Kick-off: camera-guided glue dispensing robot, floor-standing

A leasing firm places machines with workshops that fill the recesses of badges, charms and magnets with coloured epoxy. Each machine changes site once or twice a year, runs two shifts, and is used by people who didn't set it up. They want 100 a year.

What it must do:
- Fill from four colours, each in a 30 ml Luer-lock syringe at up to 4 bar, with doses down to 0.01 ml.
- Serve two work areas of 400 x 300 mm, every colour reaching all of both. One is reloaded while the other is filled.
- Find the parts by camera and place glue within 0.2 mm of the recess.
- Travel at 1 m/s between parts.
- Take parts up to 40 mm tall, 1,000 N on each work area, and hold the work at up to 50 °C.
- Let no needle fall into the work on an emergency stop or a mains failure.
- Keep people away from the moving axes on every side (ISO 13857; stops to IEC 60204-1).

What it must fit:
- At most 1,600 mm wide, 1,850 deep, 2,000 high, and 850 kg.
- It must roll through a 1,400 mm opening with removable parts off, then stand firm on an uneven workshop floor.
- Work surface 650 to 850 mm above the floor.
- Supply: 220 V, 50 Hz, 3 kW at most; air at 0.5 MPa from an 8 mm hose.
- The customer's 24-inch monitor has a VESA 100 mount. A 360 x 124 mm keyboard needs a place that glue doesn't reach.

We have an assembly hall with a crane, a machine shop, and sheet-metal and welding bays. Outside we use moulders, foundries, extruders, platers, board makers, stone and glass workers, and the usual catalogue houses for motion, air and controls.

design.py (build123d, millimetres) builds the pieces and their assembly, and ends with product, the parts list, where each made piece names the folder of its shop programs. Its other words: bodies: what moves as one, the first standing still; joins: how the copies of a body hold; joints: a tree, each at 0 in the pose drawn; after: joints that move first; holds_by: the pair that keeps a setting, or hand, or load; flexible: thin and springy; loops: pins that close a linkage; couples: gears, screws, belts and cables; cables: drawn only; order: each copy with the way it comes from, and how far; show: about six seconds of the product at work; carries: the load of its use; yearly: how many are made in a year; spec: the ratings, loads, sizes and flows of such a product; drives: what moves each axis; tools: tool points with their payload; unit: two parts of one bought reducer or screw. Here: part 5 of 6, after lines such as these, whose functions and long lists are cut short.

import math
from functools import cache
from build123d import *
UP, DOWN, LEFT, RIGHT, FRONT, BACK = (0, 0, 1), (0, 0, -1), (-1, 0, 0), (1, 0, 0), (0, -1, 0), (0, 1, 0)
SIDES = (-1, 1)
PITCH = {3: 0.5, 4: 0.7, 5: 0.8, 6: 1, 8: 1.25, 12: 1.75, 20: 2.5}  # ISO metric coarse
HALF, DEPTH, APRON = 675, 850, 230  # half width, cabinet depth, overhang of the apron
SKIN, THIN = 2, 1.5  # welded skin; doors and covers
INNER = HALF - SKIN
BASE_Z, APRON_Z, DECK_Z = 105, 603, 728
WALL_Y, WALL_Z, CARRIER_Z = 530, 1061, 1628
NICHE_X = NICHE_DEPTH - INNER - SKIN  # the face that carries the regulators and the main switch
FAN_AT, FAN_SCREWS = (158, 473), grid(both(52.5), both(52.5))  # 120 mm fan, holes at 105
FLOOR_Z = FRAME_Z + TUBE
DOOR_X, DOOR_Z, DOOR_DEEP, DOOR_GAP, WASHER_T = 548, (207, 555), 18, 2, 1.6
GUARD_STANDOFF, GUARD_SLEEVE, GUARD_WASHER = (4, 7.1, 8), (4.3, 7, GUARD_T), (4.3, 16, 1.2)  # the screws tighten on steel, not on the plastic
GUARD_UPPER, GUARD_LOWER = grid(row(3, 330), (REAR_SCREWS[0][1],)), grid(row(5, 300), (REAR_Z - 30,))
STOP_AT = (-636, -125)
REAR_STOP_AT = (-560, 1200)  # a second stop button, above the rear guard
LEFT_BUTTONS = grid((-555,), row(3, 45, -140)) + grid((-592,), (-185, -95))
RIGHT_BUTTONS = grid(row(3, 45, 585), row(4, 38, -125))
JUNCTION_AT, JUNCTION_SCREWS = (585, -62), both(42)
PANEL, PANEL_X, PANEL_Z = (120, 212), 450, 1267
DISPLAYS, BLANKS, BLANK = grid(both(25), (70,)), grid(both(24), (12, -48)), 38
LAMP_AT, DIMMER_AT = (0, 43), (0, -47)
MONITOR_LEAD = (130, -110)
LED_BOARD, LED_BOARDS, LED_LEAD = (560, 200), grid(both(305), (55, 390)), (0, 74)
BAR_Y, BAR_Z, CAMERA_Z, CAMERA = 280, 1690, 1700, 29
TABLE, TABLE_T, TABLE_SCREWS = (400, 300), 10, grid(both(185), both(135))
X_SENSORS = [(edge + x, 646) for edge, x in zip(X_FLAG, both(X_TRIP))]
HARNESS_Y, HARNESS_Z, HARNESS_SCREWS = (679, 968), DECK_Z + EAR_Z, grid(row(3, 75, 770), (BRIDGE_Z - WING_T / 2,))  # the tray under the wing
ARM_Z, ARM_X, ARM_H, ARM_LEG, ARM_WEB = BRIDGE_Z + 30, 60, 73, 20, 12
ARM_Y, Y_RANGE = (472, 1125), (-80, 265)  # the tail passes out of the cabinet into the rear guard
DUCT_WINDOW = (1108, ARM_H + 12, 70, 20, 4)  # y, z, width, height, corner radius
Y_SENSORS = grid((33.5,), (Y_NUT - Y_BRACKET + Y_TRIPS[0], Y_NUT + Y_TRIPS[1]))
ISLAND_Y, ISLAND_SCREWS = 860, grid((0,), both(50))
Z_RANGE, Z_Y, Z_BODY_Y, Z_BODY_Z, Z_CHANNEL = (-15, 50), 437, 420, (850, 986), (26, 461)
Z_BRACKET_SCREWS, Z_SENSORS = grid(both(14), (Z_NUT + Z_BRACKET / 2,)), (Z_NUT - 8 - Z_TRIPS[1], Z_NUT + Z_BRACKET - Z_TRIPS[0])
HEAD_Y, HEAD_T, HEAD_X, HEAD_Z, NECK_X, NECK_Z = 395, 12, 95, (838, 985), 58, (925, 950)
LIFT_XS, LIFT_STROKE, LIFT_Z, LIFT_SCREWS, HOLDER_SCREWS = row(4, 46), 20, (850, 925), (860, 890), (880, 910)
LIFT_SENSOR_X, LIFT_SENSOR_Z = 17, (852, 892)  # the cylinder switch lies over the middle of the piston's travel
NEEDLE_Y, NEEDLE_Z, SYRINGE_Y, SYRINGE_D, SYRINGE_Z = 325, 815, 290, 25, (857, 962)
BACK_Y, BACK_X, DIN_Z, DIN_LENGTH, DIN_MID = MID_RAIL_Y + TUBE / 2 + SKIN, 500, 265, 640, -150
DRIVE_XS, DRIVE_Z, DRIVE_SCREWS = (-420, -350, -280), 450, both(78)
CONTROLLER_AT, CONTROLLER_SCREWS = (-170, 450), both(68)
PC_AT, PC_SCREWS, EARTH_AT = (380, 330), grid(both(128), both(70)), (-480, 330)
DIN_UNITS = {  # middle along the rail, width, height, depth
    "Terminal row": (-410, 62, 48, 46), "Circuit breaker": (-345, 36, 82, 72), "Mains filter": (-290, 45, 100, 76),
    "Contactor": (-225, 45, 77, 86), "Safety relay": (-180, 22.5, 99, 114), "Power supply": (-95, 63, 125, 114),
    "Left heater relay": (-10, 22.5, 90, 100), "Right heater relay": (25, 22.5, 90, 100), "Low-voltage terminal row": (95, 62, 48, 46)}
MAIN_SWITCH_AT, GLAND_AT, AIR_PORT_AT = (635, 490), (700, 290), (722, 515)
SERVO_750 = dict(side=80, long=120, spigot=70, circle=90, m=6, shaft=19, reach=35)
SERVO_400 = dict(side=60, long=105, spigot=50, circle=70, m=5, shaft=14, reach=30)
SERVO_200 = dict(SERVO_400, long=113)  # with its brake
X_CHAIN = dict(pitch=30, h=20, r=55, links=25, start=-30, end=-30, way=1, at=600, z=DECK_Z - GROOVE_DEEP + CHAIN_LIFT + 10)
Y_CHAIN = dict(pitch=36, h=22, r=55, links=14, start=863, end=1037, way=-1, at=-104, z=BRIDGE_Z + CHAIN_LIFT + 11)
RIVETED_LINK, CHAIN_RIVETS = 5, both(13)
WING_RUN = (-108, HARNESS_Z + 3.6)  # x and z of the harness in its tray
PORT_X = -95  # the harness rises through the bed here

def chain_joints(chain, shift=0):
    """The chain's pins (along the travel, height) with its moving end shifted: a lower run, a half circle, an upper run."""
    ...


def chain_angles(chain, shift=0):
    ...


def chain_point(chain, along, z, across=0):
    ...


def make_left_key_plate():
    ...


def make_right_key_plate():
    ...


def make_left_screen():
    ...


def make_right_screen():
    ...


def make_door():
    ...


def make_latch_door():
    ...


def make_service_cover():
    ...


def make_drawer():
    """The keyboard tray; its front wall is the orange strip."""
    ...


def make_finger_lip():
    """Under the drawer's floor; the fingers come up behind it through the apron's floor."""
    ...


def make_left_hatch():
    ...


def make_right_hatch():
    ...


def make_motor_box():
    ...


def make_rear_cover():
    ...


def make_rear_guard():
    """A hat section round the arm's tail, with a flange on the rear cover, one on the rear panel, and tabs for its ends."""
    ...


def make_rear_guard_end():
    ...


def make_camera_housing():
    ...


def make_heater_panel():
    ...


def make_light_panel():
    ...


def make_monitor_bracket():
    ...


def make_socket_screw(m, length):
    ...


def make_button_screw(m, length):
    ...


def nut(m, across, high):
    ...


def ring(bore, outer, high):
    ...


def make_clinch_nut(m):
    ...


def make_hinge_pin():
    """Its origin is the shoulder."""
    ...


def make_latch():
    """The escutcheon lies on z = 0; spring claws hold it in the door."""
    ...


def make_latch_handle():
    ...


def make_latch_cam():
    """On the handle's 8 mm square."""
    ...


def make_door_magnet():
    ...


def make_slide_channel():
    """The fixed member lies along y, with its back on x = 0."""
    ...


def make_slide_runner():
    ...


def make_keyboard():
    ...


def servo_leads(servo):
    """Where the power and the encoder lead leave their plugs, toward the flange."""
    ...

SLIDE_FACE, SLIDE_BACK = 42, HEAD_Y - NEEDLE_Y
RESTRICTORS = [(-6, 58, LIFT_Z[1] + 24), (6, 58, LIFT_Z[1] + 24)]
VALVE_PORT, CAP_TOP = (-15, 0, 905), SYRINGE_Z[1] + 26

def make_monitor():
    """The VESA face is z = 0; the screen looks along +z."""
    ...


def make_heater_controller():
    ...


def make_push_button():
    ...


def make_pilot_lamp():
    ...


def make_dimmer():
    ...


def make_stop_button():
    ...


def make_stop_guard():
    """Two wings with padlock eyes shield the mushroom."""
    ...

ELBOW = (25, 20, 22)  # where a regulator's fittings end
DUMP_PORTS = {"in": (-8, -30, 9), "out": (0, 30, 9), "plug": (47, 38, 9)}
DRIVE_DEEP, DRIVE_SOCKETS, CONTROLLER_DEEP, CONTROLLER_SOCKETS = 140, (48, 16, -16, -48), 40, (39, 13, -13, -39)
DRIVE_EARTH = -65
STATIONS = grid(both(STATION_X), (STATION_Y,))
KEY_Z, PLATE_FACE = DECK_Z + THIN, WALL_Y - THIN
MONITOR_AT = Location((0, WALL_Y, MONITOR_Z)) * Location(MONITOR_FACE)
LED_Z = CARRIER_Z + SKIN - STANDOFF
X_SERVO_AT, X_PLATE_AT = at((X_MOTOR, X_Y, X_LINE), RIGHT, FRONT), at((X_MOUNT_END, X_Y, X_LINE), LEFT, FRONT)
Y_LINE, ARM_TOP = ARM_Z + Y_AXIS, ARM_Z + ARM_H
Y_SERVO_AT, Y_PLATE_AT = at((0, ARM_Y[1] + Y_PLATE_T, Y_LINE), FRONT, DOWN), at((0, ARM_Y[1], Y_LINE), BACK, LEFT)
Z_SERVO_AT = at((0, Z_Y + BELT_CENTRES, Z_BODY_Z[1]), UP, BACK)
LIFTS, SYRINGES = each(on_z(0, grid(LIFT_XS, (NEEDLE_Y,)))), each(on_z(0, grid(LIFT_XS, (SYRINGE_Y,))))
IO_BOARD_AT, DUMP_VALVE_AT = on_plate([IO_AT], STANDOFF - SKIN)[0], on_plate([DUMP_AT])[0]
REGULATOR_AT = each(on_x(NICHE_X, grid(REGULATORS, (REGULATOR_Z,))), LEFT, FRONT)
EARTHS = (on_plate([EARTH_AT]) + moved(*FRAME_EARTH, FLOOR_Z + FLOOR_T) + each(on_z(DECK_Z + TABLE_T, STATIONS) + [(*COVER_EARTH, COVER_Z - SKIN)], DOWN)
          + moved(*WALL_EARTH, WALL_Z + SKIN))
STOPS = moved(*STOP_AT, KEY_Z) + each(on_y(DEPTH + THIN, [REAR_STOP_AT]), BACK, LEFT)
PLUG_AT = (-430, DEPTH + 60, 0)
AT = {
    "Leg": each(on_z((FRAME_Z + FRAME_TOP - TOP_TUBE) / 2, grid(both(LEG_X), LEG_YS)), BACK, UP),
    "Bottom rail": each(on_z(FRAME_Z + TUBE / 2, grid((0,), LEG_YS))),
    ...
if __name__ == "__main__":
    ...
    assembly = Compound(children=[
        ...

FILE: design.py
        *[place * piece for piece in [make_camera_housing()] for place in AT["Camera housing"]],  # Camera housing
        *[place * piece for piece in [make_button_screw(4, 6)] for place in AT["Housing screw"]],  # Housing screw
        *[place * piece for piece in [make_monitor_bracket()] for place in AT["Monitor bracket"]],  # Monitor bracket
        *[place * piece for piece in [make_monitor()] for place in AT["Monitor"]],  # Monitor
        *[place * piece for piece in [make_button_screw(4, 8)] for place in AT["VESA screw"]],  # VESA screw
        *[place * piece for piece in [make_clinch_nut(5)] for place in AT["Bracket nut"]],  # Bracket nut
        *[place * piece for piece in [make_button_screw(5, 8)] for place in AT["Monitor bracket screw"]],  # Monitor bracket screw
        *[place * piece for piece in [make_heater_panel()] for place in AT["Heater panel"]],  # Heater panel
        *[place * piece for piece in [make_light_panel()] for place in AT["Light panel"]],  # Light panel
        *[place * piece for piece in [make_button_screw(3, 6)] for place in AT["Panel screw"]],  # Panel screw
        *[place * piece for piece in [make_heater_controller()] for place in AT["Heater controller"]],  # Heater controller
        *[place * piece for piece in [make_pilot_lamp()] for place in AT["Pilot lamp"]],  # Pilot lamp
        *[place * piece for piece in [nut(16, 19, 3)] for place in AT["Pilot lamp nut"]],  # Pilot lamp nut
        *[place * piece for piece in [make_dimmer()] for place in AT["Dimmer"]],  # Dimmer
        *[place * piece for piece in [nut(16, 19, 3)] for place in AT["Dimmer nut"]],  # Dimmer nut
        *[place * piece for piece in [make_rear_cover()] for place in AT["Rear cover"]],  # Rear cover
        *[place * piece for piece in [make_button_screw(4, 8)] for place in AT["Rear cover screw"]],  # Rear cover screw
        *[place * piece for piece in [make_rear_guard()] for place in AT["Rear guard"]],  # Rear guard
        *[place * piece for piece in [make_rear_guard_end()] for place in AT["Rear guard end"]],  # Rear guard end
        *[place * piece for piece in [ring(*GUARD_STANDOFF)] for place in AT["Guard standoff"]],  # Guard standoff
        *[place * piece for piece in [ring(*GUARD_SLEEVE)] for place in AT["Guard sleeve"]],  # Guard sleeve
        *[place * piece for piece in [ring(*GUARD_WASHER)] for place in AT["Guard washer"]],  # Guard washer
        *[place * piece for piece in [make_socket_screw(4, 8)] for place in AT["Guard screw"]],  # Guard screw
        *[place * piece for piece in [make_socket_screw(4, 16)] for place in AT["Guard post screw"]],  # Guard post screw
        *[place * piece for piece in [make_left_key_plate()] for place in AT["Left key plate"]],  # Left key plate
        *[place * piece for piece in [make_right_key_plate()] for place in AT["Right key plate"]],  # Right key plate
        *[place * piece for piece in [make_button_screw(4, 6)] for place in AT["Key plate screw"]],  # Key plate screw
        *[place * piece for piece in [make_clinch_nut(4)] for place in AT["Screen nut"]],  # Screen nut
        *[place * piece for piece in [make_clinch_nut(4)] for place in AT["Screen foot nut"]],  # Screen foot nut
        *[place * piece for piece in [make_left_screen()] for place in AT["Left screen"]],  # Left screen
        *[place * piece for piece in [make_right_screen()] for place in AT["Right screen"]],  # Right screen
        *[place * piece for piece in [make_button_screw(4, 6)] for place in AT["Screen screw"]],  # Screen screw
        *[place * piece for piece in [make_push_button()] for place in AT["Left button"]],  # Left button
        *[place * piece for piece in [nut(16, 19, 3)] for place in AT["Left button nut"]],  # Left button nut
        *[place * piece for piece in [make_push_button()] for place in AT["Right button"]],  # Right button
        *[place * piece for piece in [nut(16, 19, 3)] for place in AT["Right button nut"]],  # Right button nut
        *[place * piece for piece in [make_stop_guard()] for place in AT["Stop guard"]],  # Stop guard
        *[place * piece for piece in [make_stop_button()] for place in AT["Stop button"]],  # Stop button
        *[place * piece for piece in [nut(22, 27, 3)] for place in AT["Stop button nut"]],  # Stop button nut
        *[place * piece for piece in [make_left_hatch()] for place in AT["Left hatch"]],  # Left hatch
        *[place * piece for piece in [make_right_hatch()] for place in AT["Right hatch"]],  # Right hatch
        *[place * piece for piece in [make_motor_box()] for place in AT["Motor box"]],  # Motor box
        *[place * piece for piece in [make_button_screw(4, 6)] for place in AT["Hatch screw"]],  # Hatch screw
        *[place * piece for piece in [make_service_cover()] for place in AT["Service cover"]],  # Service cover
        *[place * piece for piece in [make_button_screw(4, 6)] for place in AT["Service cover screw"]],  # Service cover screw
        *[place * piece for piece in [make_door()] for place in AT["Door"]],  # Door
        *[place * piece for piece in [make_latch_door()] for place in AT["Latch door"]],  # Latch door
        *[place * piece for piece in [ring(6.4, 12, WASHER_T)] for place in AT["Hinge washer"]],  # Hinge washer
        *[place * piece for piece in [make_hinge_pin()] for place in AT["Hinge pin"]],  # Hinge pin
        *[place * piece for piece in [make_latch()] for place in AT["Latch"]],  # Latch
        *[place * piece for piece in [make_latch_handle()] for place in AT["Latch handle"]],  # Latch handle
        *[place * piece for piece in [make_latch_cam()] for place in AT["Latch cam"]],  # Latch cam
        *[place * piece for piece in [make_button_screw(5, 10)] for place in AT["Cam screw"]],  # Cam screw
        *[place * piece for piece in [make_door_magnet()] for place in AT["Door magnet"]],  # Door magnet
        *[place * piece for piece in [make_drawer()] for place in AT["Drawer"]],  # Drawer
        *[place * piece for piece in [make_finger_lip()] for place in AT["Finger lip"]],  # Finger lip
        *[place * piece for piece in [make_button_screw(4, 6)] for place in AT["Lip screw"]],  # Lip screw
        *[place * piece for piece in [make_slide_channel()] for place in AT["Slide channel"]],  # Slide channel
        *[place * piece for piece in [make_slide_runner()] for place in AT["Slide runner"]],  # Slide runner
        *[place * piece for piece in [make_button_screw(4, 6)] for place in AT["Channel screw"]],  # Channel screw
        *[place * piece for piece in [make_button_screw(4, 6)] for place in AT["Runner screw"]],  # Runner screw
        *[place * piece for piece in [make_keyboard()] for place in AT["Keyboard"]],  # Keyboard
    ])


# ---------------------------------------------------------------- the product
def copies(*names):
    """All copies of these pieces; a name with its number stands for itself."""
    return [c for name in names for c in ([f"{name}-{k + 1}" for k in range(len(AT[name]))] if name in AT else [name])]


def share(k, count, *names):
    """The copies that belong to unit k of count equal units."""
    return [c for name in names for c in copies(name)[k * len(AT[name]) // count:(k + 1) * len(AT[name]) // count]]


def thread(male, d, start, way, length, pitch=None):
    return {"male": male, "d": d, "pitch": pitch or PITCH[d], "from": list(start), "to": [p + w * length for p, w in zip(start, way)]}


def threads(d, points, way, length):
    return [thread(False, d, p, way, length) for p in points]


def screw_threads(screw):
    return [thread(True, screw["d"], (0, 0, 0), UP, screw["long"], screw["lead"]),
            thread(True, screw["journal"], (0, 0, -screw["seat"]), UP, screw["seat"] - 2 * screw["bearing"][2], 1)]


def place_of(copy):
    name, number = copy.rsplit("-", 1)
    return AT[name][int(number) - 1]


def point(frame, p):
    return tuple(round(v, 2) for v in (frame * Location(p)).position)


def joined(how, first, *others):
    return [[first, other, how] for other in copies(*others)]


def paired(how, first, second):
    """Each copy of the second piece with the copy of the first that it belongs to."""
    return [[a, b, how] for k, a in enumerate(copies(first)) for b in share(k, len(AT[first]), second)]


# ---- Cable chains
def chain_bodies(axis, chain, base, carrier):
    return [base] + [f"{axis} link {k}" for k in range(1, chain["links"] - 1)] + [carrier]


CHAINS = {"x": (X_CHAIN, chain_bodies("x", X_CHAIN, "frame", "carriage"), FRONT, 1), "y": (Y_CHAIN, chain_bodies("y", Y_CHAIN, "carriage", "arm"), LEFT, -1)}


def chain_bends(chain, shift=0):
    angles = chain_angles(chain, shift)
    return [b - a for a, b in zip(angles, angles[1:-1])]


def chain_hinges(chain, bodies, axis, way):
    most = math.degrees(2 * math.asin(chain["pitch"] / 2 / chain["r"]))
    return [{"name": b, "type": "hinge", "on": a, "moves": b, "at": chain_point(chain, *pin), "axis": axis, "range": [-bend - 1, most + 1 - bend], "limp": True}
            for a, b, pin, bend in zip(bodies, bodies[1:], chain_joints(chain)[1:], chain_bends(chain))]


def through_chain(axis, lane):
    chain, bodies = CHAINS[axis][:2]
    pins = [Vector(chain_point(chain, *p, lane)) for p in chain_joints(chain)]
    return [stop for body, a, b in zip(bodies, pins, pins[1:]) for stop in (body, (tuple((a + b) / 2), tuple((b - a).normalized())))]


# ---- Cables and air tubes
BLACK, ORANGE, GREY, BLUE, CLEAR_TUBE = "black rubber", "#d86a1c plastic", "grey plastic", "#2f6fd0 plastic", "#dfe5ec plastic"


def lead(d, finish, *stops):
    """A cable through stops: a body's name, a corner (x, y, z) that it rounds, or (point, direction)."""
    body, spots = "frame", []
    for stop in stops:
        if isinstance(stop, str):
            body = stop
        else:
            spots.append((body, Vector(stop), None) if len(stop) == 3 else (body, Vector(stop[0]), Vector(stop[1]).normalized()))
    through = []
    for k, (body, p, way) in enumerate(spots):
        before, after = p - spots[max(k - 1, 0)][1], spots[min(k + 1, len(spots) - 1)][1] - p
        if way is not None or k in (0, len(spots) - 1):
            through.append((body, p, way or (before + after).normalized()))
        else:
            cut = min(3.5 * d * max(math.tan(math.radians(before.get_angle(after) / 2)), 0.5), 0.48 * before.length * (1 + (k == 1)), 0.48 * after.length * (1 + (k == len(spots) - 2)))
            through += [(body, p - before.normalized() * cut, before.normalized()), (body, p + after.normalized() * cut, after.normalized())]
    return {"d": d, "finish": finish, "through": [[body, [round(v, 2) for v in p], [round(v, 3) for v in way]] for body, p, way in through]}


DUCT_Y, HIGH_Z, BYPASS = 755, 545, (520, 470)  # the harness runs in this plane before the devices, at this height under the bed, and at this x and y round the plate
LANES = {"y encoder": -22, "y power": -14, "z power": -6.5, "z encoder": 2, "island": 9.5, "lift air": 17, "syringe air": 23}  # across both chains


def terminal(name, side=1, across=0):
    x, w, h, deep = DIN_UNITS[name]
    return (x + across, BACK_Y + deep - 12, DIN_Z + side * (h / 2 - 7))


def socket(drive, k):
    return (DRIVE_XS[drive], BACK_Y + DRIVE_DEEP + 10, DRIVE_Z + DRIVE_SOCKETS[k])


def port(k):
    return (CONTROLLER_AT[0], BACK_Y + CONTROLLER_DEEP + 10, CONTROLLER_AT[1] + CONTROLLER_SOCKETS[k])


IO_PLUGS = {"supply": (-62, 0), "controller": (-35, 38), "valves": (35, 38), "inputs": (-35, -38), "keys": (35, -38), "stop": (-68, 25), "dump valve": (69, 4), "air": (-58, -38)}


def io_plug(name):
    return point(IO_BOARD_AT, (*IO_PLUGS[name], 1.6))


def out_of(start):
    return [start, (start[0], DUCT_Y, start[2])]


def into(end):
    return out_of(end)[::-1]


def wire(d, start, end, finish=GREY):
    """From one device on the plate to another."""
    return lead(d, finish, *out_of(start), *into(end))


def round_plate(side, z):
    """From the cabinet's front half to the devices."""
    return [(side * BYPASS[0], BYPASS[1], z), (side * BYPASS[0], DUCT_Y, z)]


def to_computer(k):
    x, z = PC_AT[0] - 90 + 30 * k, FLOOR_Z + 35
    return [*round_plate(1, z)[::-1], (x, BYPASS[1], z), (x, PC_AT[1] + 95, z)]


def down_upright(side, k, z):
    """From the box behind the monitor wall, behind the post, into the cabinet."""
    y = 580 + 8 * k
    return [(side * 595, y, z), (side * 595, y, 1130), (side * 661, y, 1080), (side * 661, y, 680), (side * 576, y, 660), (side * 576, y, HIGH_Z), (side * 545, DUCT_Y, HIGH_Z - 30)]


def to_arm(start, line):
    """From the cabinet through the bed, the X chain, the tray under the wing and the Y chain."""
    lane = LANES[line]
    y, x, top = X_CHAIN["at"] + lane, Y_CHAIN["at"] + lane, X_CHAIN["z"] + 2 * X_CHAIN["r"]
    run, under, back = WING_RUN[0] + 0.9 * lane, WING_RUN[1], HARNESS_Y[1] - 30
    return [*start, (PORT_X, DUCT_Y, HIGH_Z), (PORT_X, y, HIGH_Z), (PORT_X, y, X_CHAIN["z"]), *through_chain("x", lane), ((run + 25, y, top), LEFT), ((run, y + 25, top), BACK),
            ((run, HARNESS_Y[0] + 3, under), BACK), ((run, back, under), BACK), ((run, back + 25, under + 25), UP), ((x, back, under + 50), FRONT),
            ((x, Y_CHAIN["start"] + 22, Y_CHAIN["z"]), FRONT), *through_chain("y", lane), ((x, Y_CHAIN["end"] + 23, CHAIN_TOP), BACK)]


DUCT_Z, CHAIN_TOP = ARM_TOP + 13, Y_CHAIN["z"] + 2 * Y_CHAIN["r"]


def into_duct(line, x):
    y = DUCT_WINDOW[0] + 10 - LANES[line]
    return [(Y_CHAIN["at"] + LANES[line], y, DUCT_Z), (x, y, DUCT_Z)]


def to_y_servo(k, line):
    """In a loop behind the tail, which stays clear of the harness tray at full reach."""
    x, y, z = point(Y_SERVO_AT, servo_leads(SERVO_400)[k])
    lane, low, inner = Y_CHAIN["at"] + LANES[line], 838 - 16 * k, -58 - 10 * k
    return [((lane, 1220, CHAIN_TOP), BACK), ((lane, 1305, 895), DOWN), ((-90, 1272, low), (1, -1, 0)), ((inner, y - 15, low), FRONT),
            (((x + inner) / 2, 1156, low + 8), RIGHT), ((x, y - 15, z), BACK), (x, y, z)]


def to_z_servo(k, line):
    x, y, z = point(Z_SERVO_AT, servo_leads(SERVO_200)[k])
    return [*into_duct(line, 8 * k - 52), (8 * k - 52, 680, DUCT_Z), (x, 620, DUCT_Z), (x, y, DUCT_Z), (x, y, z)]


def to_x_servo(k):
    x, y, z = point(X_SERVO_AT, servo_leads(SERVO_750)[k])
    return [(-580, DUCT_Y, HIGH_Z), (-580, 600 + 15 * k, HIGH_Z), (-580, 600 + 15 * k, z), (-635, y, z), (x, y, z)]


def head_tube(k, j):
    """Tube j of colour k: two to the lift's restrictors, one to the dosing valve."""
    side, n = (-1, 1)[k > 1], 3 * (k in (0, 3)) + j
    x, y, z = point(LIFTS[k], (RESTRICTORS + [VALVE_PORT])[j])
    x0, z0 = side * (5.5 + 11 * (n // 2)), ARM_TOP + 8 + 10 * (n % 2)
    lane, crest = side * (37 + 6 * (n // 2)), 1012 + 4 * (5 - n)
    return lead(4, CLEAR_TUBE, "arm", ((x0, ISLAND_Y - 45, z0), FRONT), ((lane, 700, z0), FRONT), ((lane, 545, z0), FRONT), ((side * 62, 496 + 9 * (n // 2), z0 + 4), (side, -0.7, 0.3)),
                ((side * (76 + 2.5 * n), 435, crest - 22), (0, -1, 0.5)), f"lift {k + 1}" if j == 2 else "head",
                (((x + side * 74) / 2, (y + 405) / 2, crest), (x - side * 74, y - 425, 0)), ((x, y, max(z + 25, 965)), DOWN), ((x, y, z), DOWN))


def lift_lead(k):
    """From the island through the cheek, in a slack loop, to a cylinder switch."""
    side, outer = (-1, 1)[k > 1], k in (0, 3)
    x, y, z = point(LIFTS[k], (LIFT_SENSOR_X, SLIDE_FACE - 1, LIFT_SENSOR_Z[1]))
    lane, loop, level = side * (40 + 6 * outer), side * (78 + 5 * outer), ARM_TOP + 13
    return lead(3, BLACK, "arm", ((side * 35, ISLAND_Y - 42, level - 4 * outer), FRONT), ((lane, 700, level), FRONT), ((lane, 545, level), FRONT), ((side * 62, 510 + 9 * outer, level), (side, -0.7, 0)),
                ((loop, 495, 925), DOWN), ((loop, 463, 895), FRONT), ((loop, 432, 935), UP), "head", ((loop, HEAD_Y + 2, 974), FRONT),
                (((x + loop) / 2, 380, 974), (x - loop, -30, 0)), ((x, y, 950), DOWN), ((x, y, z), DOWN))


def branch(k, side):
    return point(AT["Y fitting"][k], (5.5 * side, 0, -16))


def stem(k):
    return point(AT["Y fitting"][k], (0, 0, 20))


def bowed_tube(start, end, way, straight, body="head"):
    """Between two mouths that face the same way: straight on past the further one, round a half circle and back."""
    (x0, y0, z0), (x1, y1, z1), s = start, end, way[2]
    level, back = s * (max(s * z0, s * z1) + straight), (0, 0, -s)
    crest = ((x0 + x1) / 2, (y0 + y1) / 2, level + s * math.hypot(x1 - x0, y1 - y0) / 2)
    return lead(4, CLEAR_TUBE, "head", (start, way), ((x0, y0, level), way), (crest, (x1 - x0, y1 - y0, 0)), body, ((x1, y1, level), back), (end, back))


def into_cabinet(side, z):
    """Down through the gap at the bed's waist."""
    return [(side * 576, 590, z), (side * 576, 590, HIGH_Z), (side * 545, DUCT_Y, HIGH_Z - 30)]


def from_ledge(side, start, z):
    """Along the bed's edge into the cabinet."""
    return [start, (side * 660, start[1], z), (side * 660, 590, z), *into_cabinet(side, z)]


JUNCTION_Z, MONITOR_BACK = APRON_Z + SKIN + 26, point(MONITOR_AT, (*MONITOR_LEAD, 0))
SWITCH_REAR, GAUGE_TOP = (NICHE_X + 55, *MAIN_SWITCH_AT), point(REGULATOR_AT[0], (0, 20, 60))
SWITCH_EARTH = (SWITCH_REAR[0], SWITCH_REAR[1], SWITCH_REAR[2] + 8)
DIMMER_REAR, LAMP_REAR = [(PANEL_X + x, PLATE_FACE + 30, PANEL_Z + z) for x, z in (DIMMER_AT, LAMP_AT)]


def air_port(k, side, way):
    """The mouth of a regulator's fitting."""
    return point(REGULATOR_AT[k], (side * ELBOW[0], way * ELBOW[1], ELBOW[2]))


def air_in(k, z):
    """From a regulator's outlet through the niche's wall."""
    x, y, low = air_port(k, 1, 1)
    return [((x, y, low), UP), ((x - 24, y + 10 * k, z - 38), (0, k, 1)), ((NICHE_X - 14, AIR_PORT_AT[0], z), RIGHT), (-545, AIR_PORT_AT[0], z), (-545, DUCT_Y, z)]


def through_dump_valve(name):
    """From the harness to one of the valve's fittings."""
    x, y, z = point(DUMP_VALVE_AT, DUMP_PORTS[name])
    turn = z + math.copysign(30, DUMP_PORTS[name][1])
    return [(x, DUCT_Y, turn), (x, y, turn), (x, y, z)]


def under_table(k, dx, dy):
    """Down through the bed, and round the plate's left end."""
    x, y = STATIONS[k]
    return [((x + dx, y + dy, DECK_Z - 10), DOWN), (x + dx, y + dy, HIGH_Z), (x + dx, BYPASS[1], HIGH_Z), *round_plate(-1, HIGH_Z)]


def mat_lead(k, dx, dy):
    x, y = STATIONS[k]
    return [(x + 20 * dx, y + 20 * dy, DECK_Z + TABLE_T - 1), *under_table(k, 6 * dx, 6 * dy)]


def earth_tag(k):
    return point(EARTHS[k], (14, 0, 5))


EARTH_WIRE, HEATER_RELAYS = "#7fb31c plastic", ("Left heater relay", "Right heater relay")

# Supply rails
#   220 V, 14 A: plug, gland, main switch, residual-current breaker C16 30 mA, filter, terminal row. It feeds the contactor and, each through its own fuse, the 24 V supply, the PC, the monitor and two heater relays.
#   220 V switched, 9 A: contactor to the three servo drives. Each drive has one power and one encoder cable to its motor; Z's power cable also carries the 24 V brake.
#   24 V, 10 A, of which 5.7 are drawn: supply to the fused terminals. They feed the safety relay, motion controller, I/O board, two fans, lamp, heater controllers, and the dimmer for four LED boards.
#   24 V switched, 0.3 A: from the I/O board through the safety relay and back. It alone feeds the island's eight solenoids and the dump valve.
#   Earth: the cord's third core ends on the main switch's earth terminal, which is never switched, and a wire joins that to the terminal row.
#   From the terminal row runs a wire each to the electrical plate, the frame, the three drives, both table plates, the X cover and the monitor wall; each drive earths its axis through the power cable.
# Stop, category 1 of IEC 60204-1
#   The two contacts of either stop button, front left or rear, open the safety relay. A key on the left ledge resets it.
#   At once it cuts the switched 24 V, so that the lifts rise, the dosing valves shut and the syringes vent; and it opens the drives' quick-stop inputs, which ramp X and Y down from 1 m/s in 25 mm.
#   After 0.5 s it drops the contactor, each drive's torque-off input and the 24 V of Z's brake. Without power the drives' dynamic brakes short the windings.
# Signals
#   The motion controller commands the drives and the I/O board. The board switches the eight solenoids, and reads the keys, the X sensors, the pressure switch and the switched 24 V.
#   The Y and Z sensors come in by the island's cable, and so do the lifts' switches as "all up" and "one down". X and Y move only with air on, at rapid speed only with all lifts up, and a valve doses only with its lift down.
#   Each heater controller reads its mat's Pt100 and switches its relay. Cameras and monitor hang on the PC.
# Air, 0.5 MPa: the shop's 8 mm hose plugs into the filter regulator. That feeds the valve island (four lifts, four dosing valves) and the syringe regulator, which feeds the four caps by the dump valve and three Y fittings.
#   The island keeps its air on a stop, to hold the lifts up; without air their end locks do. The syringe regulator is turned down, and vents, before a cap is taken off.
# The chains bend their thickest cable, 7, at 7.9 diameters; the seven lines take 42 of the 51 between their sides, the dividers 2.
# The cabinet's cable ducts are left out
CABLES = [
    lead(10, BLACK, (PLUG_AT[0], PLUG_AT[1], 12), (-600, DEPTH + 50, 12), (-690, DEPTH + 15, 100), (-688, 760, 230), (-670, *GLAND_AT), (-535, *GLAND_AT), (-490, GLAND_AT[0], 380), (-560, 680, 430), (SWITCH_REAR[0] - 8, SWITCH_REAR[1] + 10, SWITCH_REAR[2] - 4)),
    lead(8, BLACK, SWITCH_REAR, (-505, MAIN_SWITCH_AT[0], MAIN_SWITCH_AT[1]), (-505, DUCT_Y, 400), *into(terminal("Circuit breaker"))),
    lead(3, EARTH_WIRE, SWITCH_EARTH, (-495, *SWITCH_EARTH[1:]), (-495, DUCT_Y, 390), *into(terminal("Terminal row", 1, 16))),
    wire(6, terminal("Circuit breaker", -1), terminal("Mains filter", -1), BLACK),
    wire(6, terminal("Mains filter"), terminal("Terminal row", 1, 24), BLACK),
    wire(6, terminal("Terminal row", 1, 8), terminal("Contactor"), BLACK),
    wire(5, terminal("Terminal row", -1, 24), terminal("Power supply", -1), BLACK),
    wire(3, terminal("Terminal row", 1, -24), earth_tag(0), EARTH_WIRE),
    lead(3, EARTH_WIRE, earth_tag(1), (earth_tag(1)[0], DUCT_Y, 230), *into(terminal("Terminal row", -1, -16))[1:]),
    *[wire(3, terminal("Terminal row", -1, -8 * k), (x, BACK_Y + DRIVE_DEEP + 4, DRIVE_Z + DRIVE_EARTH), EARTH_WIRE) for k, x in enumerate(DRIVE_XS)],
    lead(3, EARTH_WIRE, earth_tag(4), (*earth_tag(4)[:2], 640), *into_cabinet(-1, 640), *into(terminal("Terminal row", 1, -24))),
    lead(3, EARTH_WIRE, earth_tag(5), (*earth_tag(5)[:2], 1160), *down_upright(-1, 7, 1160), *into(terminal("Terminal row", 1, -24))),
    *[lead(3, EARTH_WIRE, earth_tag(2 + k), *under_table(k, 7, 0), *into(terminal("Terminal row", 1, 16 * k - 16))) for k in range(2)],
    *[wire(4, terminal("Safety relay", -1, 4 * k - 4), socket(k, 1), "yellow plastic") for k in range(3)],
    *[wire(5, terminal("Contactor", -1, 8 * k - 8), socket(k, 0), BLACK) for k in range(3)],
    *[wire(5, port(k), socket(k, 1)) for k in range(3)],
    wire(5, terminal("Power supply"), terminal("Low-voltage terminal row", 1, -24), BLUE),
    wire(4, terminal("Low-voltage terminal row", -1, -24), terminal("Safety relay", -1), BLUE),
    wire(4, terminal("Safety relay", 1, 4), terminal("Contactor", 1, -12), BLUE),
    wire(4, terminal("Low-voltage terminal row", 1, -8), port(3), BLUE),
    wire(4, terminal("Low-voltage terminal row", 1, 8), io_plug("supply"), BLUE),
    wire(4, terminal("Safety relay", 1, 8), io_plug("stop"), "yellow plastic"),
    lead(4, BLUE, *out_of(io_plug("dump valve")), *through_dump_valve("plug")),
    lead(3, GREY, (GAUGE_TOP, UP), ((GAUGE_TOP[0] + 4, 735, 480), (0.3, -0.3, 1)), ((NICHE_X - 14, AIR_PORT_AT[0] + 6, AIR_PORT_AT[1]), RIGHT), (-535, AIR_PORT_AT[0] + 6, AIR_PORT_AT[1]), (-535, DUCT_Y, AIR_PORT_AT[1]), *into(io_plug("air"))),
    wire(6, port(0), io_plug("controller")),
    lead(5, GREY, *out_of(port(3)), *to_computer(0)),
    lead(6, BLACK, *out_of(terminal("Terminal row", -1, 8)), *to_computer(1)),
    *[lead(4, BLUE, (s * (INNER - 25), *FAN_AT), (s * 540, *FAN_AT), *round_plate(s, 330), *into(terminal("Low-voltage terminal row", -1, 8 * s))) for s in SIDES],
    *[lead(7 - k, (ORANGE, BLACK)[k], *out_of(socket(0, 2 + k)), *to_x_servo(k)) for k in range(2)],
    *[lead(6, BLACK, *to_arm(out_of(socket(1, 2 + k)), line), *to_y_servo(k, line)) for k, line in enumerate(("y power", "y encoder"))],
    *[lead(7 - k, BLACK, *to_arm(out_of(socket(2, 2 + k)), line), *to_z_servo(k, line)) for k, line in enumerate(("z power", "z encoder"))],
    lead(7, BLACK, *to_arm(out_of(io_plug("valves")), "island"), *into_duct("island", -20), (-20, ISLAND_Y + 42, DUCT_Z)),
    lead(6, BLACK, *to_arm(air_in(0, AIR_PORT_AT[1] + 4), "lift air"), *into_duct("lift air", 15), (15, ISLAND_Y + 42, DUCT_Z)),
    lead(4, CLEAR_TUBE, *air_in(1, AIR_PORT_AT[1] - 4), *through_dump_valve("in")),

    lead(4, CLEAR_TUBE, *to_arm(through_dump_valve("out")[::-1], "syringe air"), *into_duct("syringe air", 55), ((55, 560, DUCT_Z + 8), FRONT), ((62, 515, DUCT_Z + 20), (1, -1, 0.5)), ((88, 460, 1030), (0, -1, 1)),
         "head", ((45, 385, 1088), (-1, -0.5, 0)), (stem(2), DOWN)),
    *[bowed_tube(branch(2, side), stem(k), DOWN, 4) for k, side in enumerate(SIDES)],
    # each cap's tube arches at a radius of 22 or more, and its slack pays out the lift's stroke
    *[bowed_tube(branch(k // 2, SIDES[k % 2]), (x, SYRINGE_Y, CAP_TOP), UP, LIFT_STROKE / 2 + 2, f"lift {k + 1}") for k, x in enumerate(LIFT_XS)],
    *[head_tube(k, j) for k in range(4) for j in range(3)],
    *[lift_lead(k) for k in range(4)],
    lead(6, BLACK, (air_port(0, 1, -1), DOWN), ((NICHE_X - 45, 722, 335), (-1, 0, -0.6)), ((NICHE_X - 76, 716, 350), UP), ((NICHE_X - 48, 706, 362), (1, 0, 0.2)), (air_port(1, -1, -1), UP)),
    *[lead(3, GREY, (x - 14 * math.copysign(1, x), y, DECK_Z + 4), (PORT_X + math.copysign(30, x), y, DECK_Z + 4), (PORT_X, 630, DECK_Z + 4), (PORT_X, 630, HIGH_Z),
           (PORT_X, DUCT_Y, HIGH_Z), *into(io_plug("inputs"))) for x, y in X_SENSORS],
    *[lead(3, GREY, "arm", (x, y + 14, ARM_TOP - ARM_WEB - 5), (x, y + 25, ARM_TOP - ARM_WEB - 5), (x, y + 25, DUCT_Z), (x, ISLAND_Y + math.copysign(42, y - ISLAND_Y), DUCT_Z)) for x, y in Y_SENSORS],
    *[lead(3, GREY, "arm", (14, Z_CHANNEL[1] - 6, z), (20, Z_CHANNEL[1] - 2, z), (20, ARM_Y[0] + 3.5, z), (35, ARM_Y[0] + 3.5, z), (35, 510, z + 1), (34, 520, DUCT_Z + 10), (34, ISLAND_Y - 42, DUCT_Z + 8)) for z in Z_SENSORS],
    *[lead(5, BLACK, *mat_lead(k, -1, 0), *into(terminal(name))) for k, name in enumerate(HEATER_RELAYS)],
    *[lead(3, GREY, *mat_lead(k, 0, -1), *down_upright(-1, 4 + k, PANEL_Z - 40)[::-1], (x - PANEL_X - 12, 650, PANEL_Z + z), (x - PANEL_X - 12, PLATE_FACE + 85, PANEL_Z + z)) for k, (x, z) in enumerate(DISPLAYS)],
    *[wire(5, terminal("Terminal row", -1, -8 - 16 * k), terminal(name, -1), BLACK) for k, name in enumerate(HEATER_RELAYS)],
    *[lead(5, GREY, (x - PANEL_X, PLATE_FACE + 85, PANEL_Z + z), (x - PANEL_X, 690, PANEL_Z + z), *down_upright(-1, k, PANEL_Z), *into(terminal(name, 1, 4))) for k, ((x, z), name) in enumerate(zip(DISPLAYS, HEATER_RELAYS))],
    *[lead(4, BLUE, (x - PANEL_X + 12, PLATE_FACE + 85, PANEL_Z + z), (x - PANEL_X + 12, 670, PANEL_Z + z), *down_upright(-1, 2 + k, PANEL_Z - 20), *into(terminal("Low-voltage terminal row", -1, 16 * k - 16)))
      for k, (x, z) in enumerate(DISPLAYS)],
    *[lead(5, BLUE, (x, y + 8, CAMERA_Z + 52), (x, y + 102, CAMERA_Z + 52), (x, y + 102, 1660), (x, 580 + 8 * k, 1660), *down_upright(1, k, 1660), *to_computer(2 + k)) for k, (x, y) in enumerate(STATIONS)],
    lead(6, BLACK, MONITOR_BACK, (MONITOR_BACK[0], 596, MONITOR_BACK[2] + 5), *down_upright(1, 2, 1200), *to_computer(4)),
    lead(6, BLACK, (MONITOR_BACK[0] - 8, *MONITOR_BACK[1:]), (MONITOR_BACK[0] - 8, 604, MONITOR_BACK[2] + 5), *down_upright(1, 3, 1200), *into(terminal("Terminal row", 1, -8))),
    lead(5, GREY, DIMMER_REAR, (PANEL_X, 612, DIMMER_REAR[2]), *down_upright(1, 4, DIMMER_REAR[2]), *into(terminal("Low-voltage terminal row", 1, 24))),
    lead(4, GREY, LAMP_REAR, (PANEL_X, 620, LAMP_REAR[2]), *down_upright(1, 5, LAMP_REAR[2]), *into(terminal("Low-voltage terminal row", -1, 24))),
    *[lead(4, GREY, (x + LED_LEAD[0], y - LED_LEAD[1], LED_Z), (x + LED_LEAD[0], y - LED_LEAD[1], CARRIER_Z + 12), (400 + 8 * k, 400, CARRIER_Z + 12), (400 + 8 * k, 600, CARRIER_Z + 12), (400 + 8 * k, 600, DIMMER_REAR[2]), (PANEL_X - 4, *DIMMER_REAR[1:]))
      for k, (x, y) in enumerate(LED_BOARDS)],
    *[lead(4, GREY, ((x, y, KEY_Z - 30), DOWN), ((math.copysign(JUNCTION_AT[0], x) + 5 * k - 28, JUNCTION_AT[1], JUNCTION_Z), DOWN)) for keys in (LEFT_BUTTONS, RIGHT_BUTTONS) for k, (x, y) in enumerate(keys)],
    *[lead(6, GREY, *from_ledge(s, (s * (JUNCTION_AT[0] + 35), JUNCTION_AT[1], JUNCTION_Z - 6), JUNCTION_Z - 6), *into(io_plug("keys"))) for s in SIDES],
    lead(4, "yellow plastic", *from_ledge(-1, (-JUNCTION_AT[0] - 35, JUNCTION_AT[1], JUNCTION_Z - 14), JUNCTION_Z - 14), *into(terminal("Safety relay"))),
    lead(5, "yellow plastic", (*STOP_AT, KEY_Z - 46), *from_ledge(-1, (*STOP_AT, 645), 645), *into(terminal("Safety relay", 1, -4))),
    lead(5, "yellow plastic", point(STOPS[1], (0, 0, -46)), (REAR_STOP_AT[0], 628, REAR_STOP_AT[1]), *down_upright(-1, 6, REAR_STOP_AT[1]), *into(terminal("Safety relay", 1, -8))),
]


# ---- Order of assembly
def put(names, way, travel):
    return {"put": copies(*([names] if isinstance(names, str) else names)), "from": way, "travel": travel}


def carry(names, *path):
    return {"put": copies(*([names] if isinstance(names, str) else names)), "path": path}


def drive(*names, way=1, travel=55, then=()):
    """Screws and nuts go in along their own axis, one step for each direction; then is the rest of their way out."""
    steps = {}
    for copy in copies(*names):
        steps.setdefault(tuple(round(way * v, 4) + 0 for v in place_of(copy).z_axis.direction), []).append(copy)
    return [carry(screws, tuple(travel * v for v in axis), *then) if then else put(screws, axis, travel) for axis, screws in steps.items()]


def group(name, steps, way=None, travel=None, path=None):
    return [{"group": name, "steps": steps}, carry("@" + name, *path) if path else put("@" + name, way, travel)]


def clinched(sheet, nuts, side, way, travel):
    """The nuts are pressed into the sheet on the bench."""
    return group(sheet.lower(), [put(sheet, UP, 20), put(nuts, side, 20)], way, travel)


def bearing(axis, kind, k, way, travel):
    return put([f"{axis} {kind} bearing inner ring-{k}", f"{axis} {kind} bearing outer ring-{k}"], way, travel)


def spindle(axis, toward, fixed, long):
    """A ball screw with its nut, bracket and bearings, built on the bench; toward points to its motor."""
    away = tuple(-v for v in toward)
    nut_side = toward if axis == "X" else away
    return [put([f"{axis} ball screw", f"{axis} ball nut"], UP, 100), put(f"{axis} nut bracket", nut_side, long), *drive(f"{axis} nut screw"),
            put(f"{axis} buffer-1", toward, 120), put(f"{axis} bearing cap", toward, 100), bearing(axis, "thrust", 1, toward, 90), bearing(axis, "thrust", 2, toward, 90),
            put(f"{axis} bearing shim", toward, 70), put(f"{axis} lock nut", toward, 60), put(fixed, toward, 100), *drive(f"{axis} cap screw"), put(f"{axis} coupling", toward, 70),
            put(f"{axis} buffer-2", away, 60), put(f"{axis} end block", away, 50), bearing(axis, "floating", 1, away, 50), put(f"{axis} circlip", away, 40)]


def guides(axis, way, along, travel):
    return [put(f"{axis} rail", way, 40), *drive(f"{axis} rail screw"), put(f"{axis} guide block", along, travel)]


def anchor_steps(axis):
    return [put(f"{axis} chain anchor", UP, 60), *drive(f"{axis} anchor screw", travel=60)]


def chain_steps(axis):
    """The links snap onto the anchor one by one, which "opened" stands for"""
    links = [[link] + copies("Y chain rivet") * (link == f"Y chain link-{RIVETED_LINK}") for link in copies(f"{axis} chain link", f"{axis} chain end")]
    return [*[{"put": link, "in_place": "opened"} for link in links], *drive(f"{axis} chain end screw"), {"put": copies(f"{axis} anchor tie", f"{axis} end tie"), "in_place": "tied"}]


def lift_steps(k):
    def mine(*names):
        return share(k, 4, *names)
    return [put(mine("Valve holder"), FRONT, 60), *drive(*mine("Holder screw")),
            *group(f"valve {k + 1}", [put(mine("Valve"), UP, 20), put(mine("Needle"), DOWN, 20), put(mine("Feed elbow"), FRONT, 20), put(mine("Syringe clip"), UP, 80), *drive(*mine("Clip set screw"))], FRONT, 80),
            *drive(*mine("Valve screw")), put(mine("Syringe"), UP, 130),
            {**put(mine("Air cap"), UP, 30), "turn": {"at": [LIFT_XS[k], SYRINGE_Y, CAP_TOP], "axis": UP, "angle": 90}}]


def earth_steps(k):
    """The coat is masked under each tag."""
    return [step for name in ("tag", "washer", "screw") for step in drive(f"Earth {name}-{k}")]


def table_steps(k):
    return group(f"table {k}", [put(f"Table plate-{k}", UP, 20), put(share(k - 1, 2, "Table pin"), UP, 20), put(f"Heater-{k}", DOWN, 20), *earth_steps(2 + k)], UP, 30)


def underside_steps(k):
    def mine(*names):
        return share(k, 4, *names)
    return [*group(f"castor {k + 1}", [put(mine("Castor plate", "Castor fork"), UP, 20), put(mine("Castor wheel"), DOWN, 80), *drive(*mine("Castor axle", "Castor axle nut"), travel=70)], DOWN, 110),
            *[step for s in SIDES for step in drive(*mine("Castor screw")[s > 0::2], travel=17, then=[(0, 50 * s, 0), (0, 0, -110)])],
            *group(f"foot {k + 1}", [put(mine("Foot", "Foot pad"), UP, 20), put(mine("Foot nut"), UP, 70)], DOWN, 160)]


PAST_THE_PLATE = [(0, 100, 0), (495, 0, 0), (0, 600, 0), (-200, 0, 0), (0, 300, 0)]  # from behind the latch to the right service opening
OVERHEAD = 1500  # out through the frame's open top
LOWER_STANDOFFS, UPPER_STANDOFFS = copies("Guard standoff")[:len(GUARD_LOWER)], copies("Guard standoff")[len(GUARD_LOWER):]
ORDER = [
    # the frame and its skin are welded, ground flush and powder coated as one; the monitor wall and the canopy are bolted on later
    put("Corner plate", UP, 20), put("Leg", UP, 50), put("Bottom rail", UP, 500), put("Bottom side rail", UP, 500), put("Floor", UP, 450), put("Top side rail", UP, 60), put(["Top rail", "Plate rail"], UP, 60),
    put("Bed pad", UP, 30), put(["Wall post", "Rear post"], UP, 60), put("Post cap", UP, 30), put(["Door post", "Hinge lug-3", "Hinge lug-4"], FRONT, 60),
    *group("front", [put("Front panel", FRONT, 20), put(["Hinge lug-1", "Hinge lug-2"], BACK, 30)], FRONT, 60), *clinched("Rear panel", ["Service cover nut", *LOWER_STANDOFFS], FRONT, BACK, 60),
    *group("left side", [put("Left side", LEFT, 20), put(share(0, 2, "Hatch nut"), RIGHT, 20), put("Rear cover nut", FRONT, 20), put("Rear bar", DOWN, 1600), *clinched("Niche", "Regulator nut", RIGHT, RIGHT, 100)], LEFT, 120),
    *clinched("Right side", share(1, 2, "Hatch nut"), LEFT, RIGHT, 120), *clinched("Apron floor", "Junction nut", DOWN, FRONT, 260),
    put("Drawer web", UP, 150), put("Trough stay", UP, 150), put("Trough", UP, 100), put("Apron", FRONT, 100),
    *[step for k in range(2) for step in clinched(f"Ledge-{k + 1}", share(k, 2, "Key plate nut", "Screen foot nut"), DOWN, UP, 30)], *clinched("Left liner", share(0, 2, "Screen nut"), LEFT, FRONT, 200), *clinched("Right liner", share(1, 2, "Screen nut"), RIGHT, FRONT, 200),
    *[step for k in range(4) for step in underside_steps(k)],
    # electrics and air, before the bed closes the cabinet
    *group("electrical plate", [put("Electrical plate", UP, 20), put(["IO standoff", "Plate nut", "Dump valve nut"], FRONT, 20), put("IO board", BACK, 20), *drive("IO screw"), put("DIN rail", BACK, 20), *drive("DIN rail screw"),
                                *[put(name, RIGHT, 700) for name in DIN_UNITS], put(["X servo drive", "Y servo drive", "Z servo drive", "Motion controller", "Dump valve"], BACK, 40), *drive("Drive screw", "Dump valve screw"), *earth_steps(1)],
           path=[(0, 10, 0), (0, 0, OVERHEAD)]),
    *drive("Plate top screw", "Plate foot screw"), *earth_steps(2), put("Computer", UP, OVERHEAD), *drive("Computer screw"),
    carry("Fan-1", (300, 0, 0), (0, 0, OVERHEAD)), carry("Fan-2", (-300, 0, 0), (0, 0, OVERHEAD)), *drive("Fan guard"), *drive("Fan screw"),
    put(["Filter regulator", "Syringe regulator", "Main switch", "Gland"], LEFT, 150), *drive("Regulator screw"), *drive("Main switch nut", "Gland nut", way=-1, travel=60), put("Mains plug", BACK, 60),
    put("Junction", UP, 150), *drive("Junction screw", travel=150),
    carry("Slide channel-1", (20, 0, 0), (0, -240, 0)), carry("Slide channel-2", (-20, 0, 0), (0, -240, 0)), *drive("Channel screw", travel=200, then=[(0, 0, 150)]),
    # the X axis is built on the bed, its rails clocked in on the stone; all screws of the axes, the head, the castors and the doors get medium thread locker
    # a crane lowers the bed on four eye bolts, with 6 or more of room all round
    put("Bed leveller", UP, 30),
    *group("bed", [put("Bed", UP, 20), put(["Bed dowel", "Bed diamond pin"], UP, 20), *guides("X", UP, RIGHT, 700), *group("X spindle", spindle("X", LEFT, "X mount", 700), UP, 100), *drive("X mount screw"),
                   put(["X plate dowel", "X plate diamond pin"], LEFT, 20), put("X motor plate", LEFT, 30), *drive("X plate screw"), put("X limit sensor", UP, 30), *drive("X sensor screw"),
                   put("Saddle", UP, 80), *drive("X block screw", "X bracket screw"), put(["Saddle dowel", "Saddle diamond pin"], UP, 20), *anchor_steps("X"), put("X chain arm", FRONT, 30), *drive("X chain arm screw"),
                   *chain_steps("X"), put("X cover strip", UP, 30), *drive("X strip screw"), put("Cover post", UP, 20)], UP, OVERHEAD),
    *[step for name in ("Bed washer", "Bed bolt") for step in (*drive(f"{name}-1", f"{name}-2", travel=120, then=[(0, -500, 0)]), *drive(f"{name}-3", travel=120, then=[(100, 0, 0), (0, 300, 0)]))],
    *group("X cover", [put("X cover", UP, 20), *drive("Earth nut-1"), *earth_steps(5)], UP, 110), *drive("X cover screw"),
    put(["X servo", "X servo rotor"], LEFT, 120), *drive("X motor screw"),
    # the arm is built on the bench with its Z axis
    *group("arm", [put("Arm", UP, 20), put("Y limit sensor", DOWN, 100), *drive("Y sensor screw", travel=100), *guides("Y", DOWN, BACK, 500), *group("Y spindle", [*spindle("Y", BACK, "Y fixed block", 200), put(["Y support dowel", "Y support diamond pin"], UP, 20)], DOWN, 110), *drive("Y support screw"),
                   put("Bridge", DOWN, 30), *drive("Y block screw", "Y bracket screw"), put(["Y plate dowel", "Y plate diamond pin"], BACK, 20), put("Y motor plate", BACK, 30), *drive("Y plate screw"), put(["Y servo", "Y servo rotor"], BACK, 50), *drive("Y motor screw"),
                   put("Valve island", UP, 30), *drive("Island screw"), put(["Nose dowel", "Nose diamond pin"], FRONT, 20), put("Z body", FRONT, 30), *drive("Nose screw"), put("Z limit sensor", FRONT, 60), *drive("Z sensor screw"),
                   *guides("Z", FRONT, UP, 120), put("Z buffer-1", FRONT, 60),
                   *group("Z spindle", [put(["Z ball screw", "Z ball nut"], UP, 20), put("Z nut bracket", UP, 130), *drive("Z nut screw")], DOWN, 180),
                   put("Z bearing shim", UP, 60), bearing("Z", "thrust", 1, UP, 60), bearing("Z", "thrust", 2, UP, 60), put("Z lock nut", UP, 50), put("Z buffer-2", DOWN, 20), put("Z foot", DOWN, 20), *drive("Z foot screw"),
                   *group("Z motor", [put("Z motor plate", UP, 20), put(["Z servo", "Z servo rotor"], DOWN, 50), *drive("Z motor screw", "Z motor washer"), *drive("Z motor nut")], UP, 150), *drive("Z plate screw"),
                   # the endless belt is laid round both pulleys, and they go onto their shafts together, with the motor slack in its slots
                   *group("Z belt drive", [put(["Screw pulley", "Motor pulley"], UP, 20), {"put": ["Z belt-1"], "in_place": "wound"}], UP, 40), *drive("Screw pulley set screw", "Motor pulley set screw"),
                   put("Head plate", FRONT, 30), *drive("Z block screw", "Z bracket screw"), *group("arm cover", [put("Arm cover", UP, 20), put("Cover trim", LEFT, 20)], UP, 120), *drive("Arm cover screw"), put("Y chain arm", LEFT, 30), *drive("Y chain arm screw"),
                   *[step for k, way in ((1, LEFT), (2, RIGHT)) for step in group(f"cheek {k}", [put(f"Z cheek-{k}", way, 20), put(f"Cheek trim-{k}", way, 20)], way, 30)],
                   *drive("Cheek screw"), put("Z hood", UP, 80), *drive("Hood screw")], path=[(0, 0, 12), (0, 600, 0)]),
    *drive("Bridge screw"), put("Harness tray", LEFT, 60), *drive("Harness tray screw"), *anchor_steps("Y"), *chain_steps("Y"),
    *[put(share(k, 4, "Air slide", "Air slide table", "Lift sensor"), FRONT, 60) for k in range(4)], *drive("Air slide screw"), *[step for k in range(4) for step in lift_steps(k)], put("Y fitting", FRONT, 100),
    # the monitor wall and the canopy are each welded and coated by themselves
    *group("monitor wall", [put("Monitor wall", UP, 20), put("Panel nut", BACK, 20), *drive("Earth nut-2"), put("Long strip-2", FRONT, 40), *earth_steps(6)], path=[(0, 120, 0), (0, 0, 700)]),
    *[step for name in ("Wall washer", "Wall screw") for step in drive(name, travel=90, then=[(0, 0, 700)])],
    *group("canopy", [put("Canopy", UP, 20), *group("carrier", [put("Light carrier", UP, 20), put("LED standoff", UP, 20)], DOWN, 220), put("Canopy foot", DOWN, 40),
                      put(["Long strip-1", "Short strip"], DOWN, 160), put("Camera bar", UP, 80), *clinched("Roof", "Housing nut", DOWN, UP, 80)], UP, 300),
    *[step for name in ("Canopy washer", "Canopy screw") for k, s in enumerate(SIDES) for step in drive(*share(k, 2, name), then=[(-100 * s, 0, 0), (0, 400, 0)])],
    # tables, light, cameras and controls
    put("Table base", UP, 30), *table_steps(1), *table_steps(2), *drive("Table screw", travel=40), put("Tray", UP, 30), put("Purge tray", UP, 30), *drive("Purge tray screw", travel=40), put("Trough plate", UP, 60),
    put(copies("Grommet")[:4], DOWN, 220), put("Grommet-5", BACK, 400), put("Grommet-6", LEFT, 120), put("LED board", DOWN, 220), *drive("LED screw", travel=220), put("Diffuser", DOWN, 100), *drive("Diffuser screw"),
    *[step for k in range(2) for step in group(f"camera {k + 1}", [put(share(k, 2, "Camera"), UP, 20), put(share(k, 2, "Lens", "Lens glass"), DOWN, 20), put(share(k, 2, "Camera bracket"), BACK, 20), *drive(*share(k, 2, "Camera screw"))], UP, 80)],
    *drive("Camera bracket screw"), put("Camera housing", UP, 80), *drive("Housing screw"),
    *group("monitor", [put("Monitor bracket", BACK, 20), put("Bracket nut", FRONT, 20), put("Monitor", FRONT, 20), *drive("VESA screw")], FRONT, 60), *drive("Monitor bracket screw"),
    *group("heater panel", [put("Heater panel", FRONT, 20), put("Heater controller", FRONT, 100)], FRONT, 100),
    *group("light panel", [put("Light panel", FRONT, 20), *drive("Pilot lamp", "Dimmer"), *drive("Pilot lamp nut", "Dimmer nut", way=-1)], FRONT, 60), *drive("Panel screw"),
    *group("rear cover", [put("Rear cover", BACK, 20), put(UPPER_STANDOFFS, FRONT, 20), put("Stop guard-2", BACK, 20), *drive("Stop button-2", travel=110), *drive("Stop button nut-2", way=-1)], BACK, 60), *drive("Rear cover screw"),
    *group("left keys", [put("Left key plate", UP, 20), put("Stop guard-1", UP, 20), *drive("Left button", "Stop button-1", travel=110), *drive("Left button nut", "Stop button nut-1", way=-1)], UP, 70),
    *group("right keys", [put("Right key plate", UP, 20), *drive("Right button"), *drive("Right button nut", way=-1)], UP, 70), *drive("Key plate screw"),
    # the side screens go in from the side, ahead of the uprights, and then back between upright and canopy
    carry("Left screen", (0, 0, 6), (0, -45, 0), (-300, 0, 0)), carry("Right screen", (0, 0, 6), (0, -45, 0), (300, 0, 0)), *drive("Screen screw"),
    # covers, drawer and doors
    *group("left hatch", [put("Left hatch", LEFT, 20), put("Motor box", LEFT, 20)], LEFT, 80), put("Right hatch", RIGHT, 30), *drive("Hatch screw"),
    *group("drawer", [put("Drawer", UP, 20), put("Lip nut", UP, 20), put("Finger lip", DOWN, 20), *drive("Lip screw"), put("Slide runner", UP, 40), *drive("Runner screw"), put("Keyboard", UP, 50)], FRONT, 240),
    put("Door magnet", FRONT, 40), put("Hinge washer", FRONT, 40), put("Door", FRONT, 40), *group("latch door", [put("Latch door", FRONT, 40), put(["Latch", "Latch handle"], FRONT, 40)], FRONT, 60),
    *drive("Hinge pin", travel=30, then=[(0, 900, 0)]), carry("Latch cam", *PAST_THE_PLATE), carry("Cam screw", *PAST_THE_PLATE), put("Service cover", BACK, 30), *drive("Service cover screw"),
    # the rear guard gets its ends on the bench; once screwed on, it comes off only with a key
    *group("rear guard", [put("Rear guard", BACK, 20), put("Rear guard end-1", LEFT, 20), put("Rear guard end-2", RIGHT, 20)], BACK, 600),
    *drive("Guard sleeve"), *drive("Guard washer"), *drive("Guard screw", "Guard post screw"),
]


def glide(start, end, seconds):
    """A straight move of X and Y, in steps short enough for the chains' links."""
    count, steps = math.ceil(max(abs(b - a) for a, b in zip(start, end)) / 10), []
    for k in range(1, count + 1):
        move = {}
        for (axis, (chain, bodies, _, way)), a, b in zip(CHAINS.items(), start, end):
            if a != b:
                move[axis] = round(a + (b - a) * k / count, 2)
                bends = list(zip(bodies[1:], chain_bends(chain, way * move[axis]), chain_bends(chain)))
                move.update({body: round(now - drawn, 3) for body, now, drawn in bends[1:-1]})
        steps.append({"move": move, "seconds": round(seconds / count, 3), "steady": True})
    return steps


def fill(colour, start, end):
    """Lowers one syringe, lays a bead and lifts it."""
    return [{"move": {"z": 40, f"lift {colour}": LIFT_STROKE}, "seconds": 0.35}, *glide(start, end, 0.4), {"move": {"z": 0, f"lift {colour}": 0}, "seconds": 0.35}]


SHOW = [{"light": True, "seconds": 0.4}, *glide((0, 0), (-310, 200), 0.9), *fill(1, (-310, 200), (-282, 200)), *glide((-282, 200), (-295, 150), 0.2), *fill(2, (-295, 150), (-295, 125)),
        *glide((-295, 125), (270, 70), 1.3), *fill(3, (270, 70), (295, 70)), *glide((295, 70), (285, 15), 0.2), *fill(4, (285, 15), (285, -5)), *glide((285, -5), (0, 0), 0.8)]

LIFT_PIECES = ("Air slide table", "Valve holder", "Holder screw", "Valve", "Valve screw", "Needle", "Feed elbow", "Syringe clip", "Clip set screw", "Syringe",
        "Air cap")
DIAMOND_PIN = {"bought": "diamond locating pin 6 x 16, hardened and ground, shank 6 u6, head 5.97", "material": "bearing steel", "finish": "ground steel", "grams": 3}

product = {
    "name": "Camera-guided glue dispensing robot",
    "yearly": 100,
    "pieces": {
        "Leg": {"folder": "leg", "material": "mild steel S235", "finish": "#e9e8e1 paint"},
        "Bottom rail": {"folder": "bottom_rail", "material": "mild steel S235", "finish": "#e9e8e1 paint"},
        "Bottom side rail": {"folder": "bottom_side_rail", "material": "mild steel S235", "finish": "#e9e8e1 paint"},
        "Top side rail": {"folder": "top_side_rail", "material": "mild steel S235", "finish": "#e9e8e1 paint"},
        "Top rail": {"folder": "top_rail", "material": "mild steel S235", "finish": "#e9e8e1 paint"},
        "Plate rail": {"folder": "plate_rail", "material": "mild steel S235", "finish": "#e9e8e1 paint"},
        "Wall post": {"folder": "wall_post", "material": "mild steel S235", "finish": "#e9e8e1 paint"},
        "Post cap": {"folder": "post_cap", "material": "mild steel S235", "finish": "#e9e8e1 paint"},
        "Rear post": {"folder": "rear_post", "material": "mild steel S235", "finish": "#e9e8e1 paint"},
        "Rear bar": {"folder": "rear_bar", "material": "mild steel S235", "finish": "#e9e8e1 paint"},
        "Corner plate": {"folder": "corner_plate", "material": "mild steel S235", "finish": "#e9e8e1 paint"},
        "Bed pad": {"folder": "bed_pad", "material": "mild steel S235", "finish": "#e9e8e1 paint"},
        "Floor": {"folder": "floor", "material": "steel DC01", "finish": "#e9e8e1 paint"},
        "Door post": {"folder": "door_post", "material": "steel DC01", "finish": "#e9e8e1 paint"},
        "Hinge lug": {"folder": "hinge_lug", "material": "mild steel S235", "finish": "#e9e8e1 paint"},
        "Left side": {"folder": "left_side", "material": "steel DC01", "finish": "#e9e8e1 paint"},
        "Right side": {"folder": "right_side", "material": "steel DC01", "finish": "#e9e8e1 paint"},
        "Front panel": {"folder": "front_panel", "material": "steel DC01", "finish": "#e9e8e1 paint"},
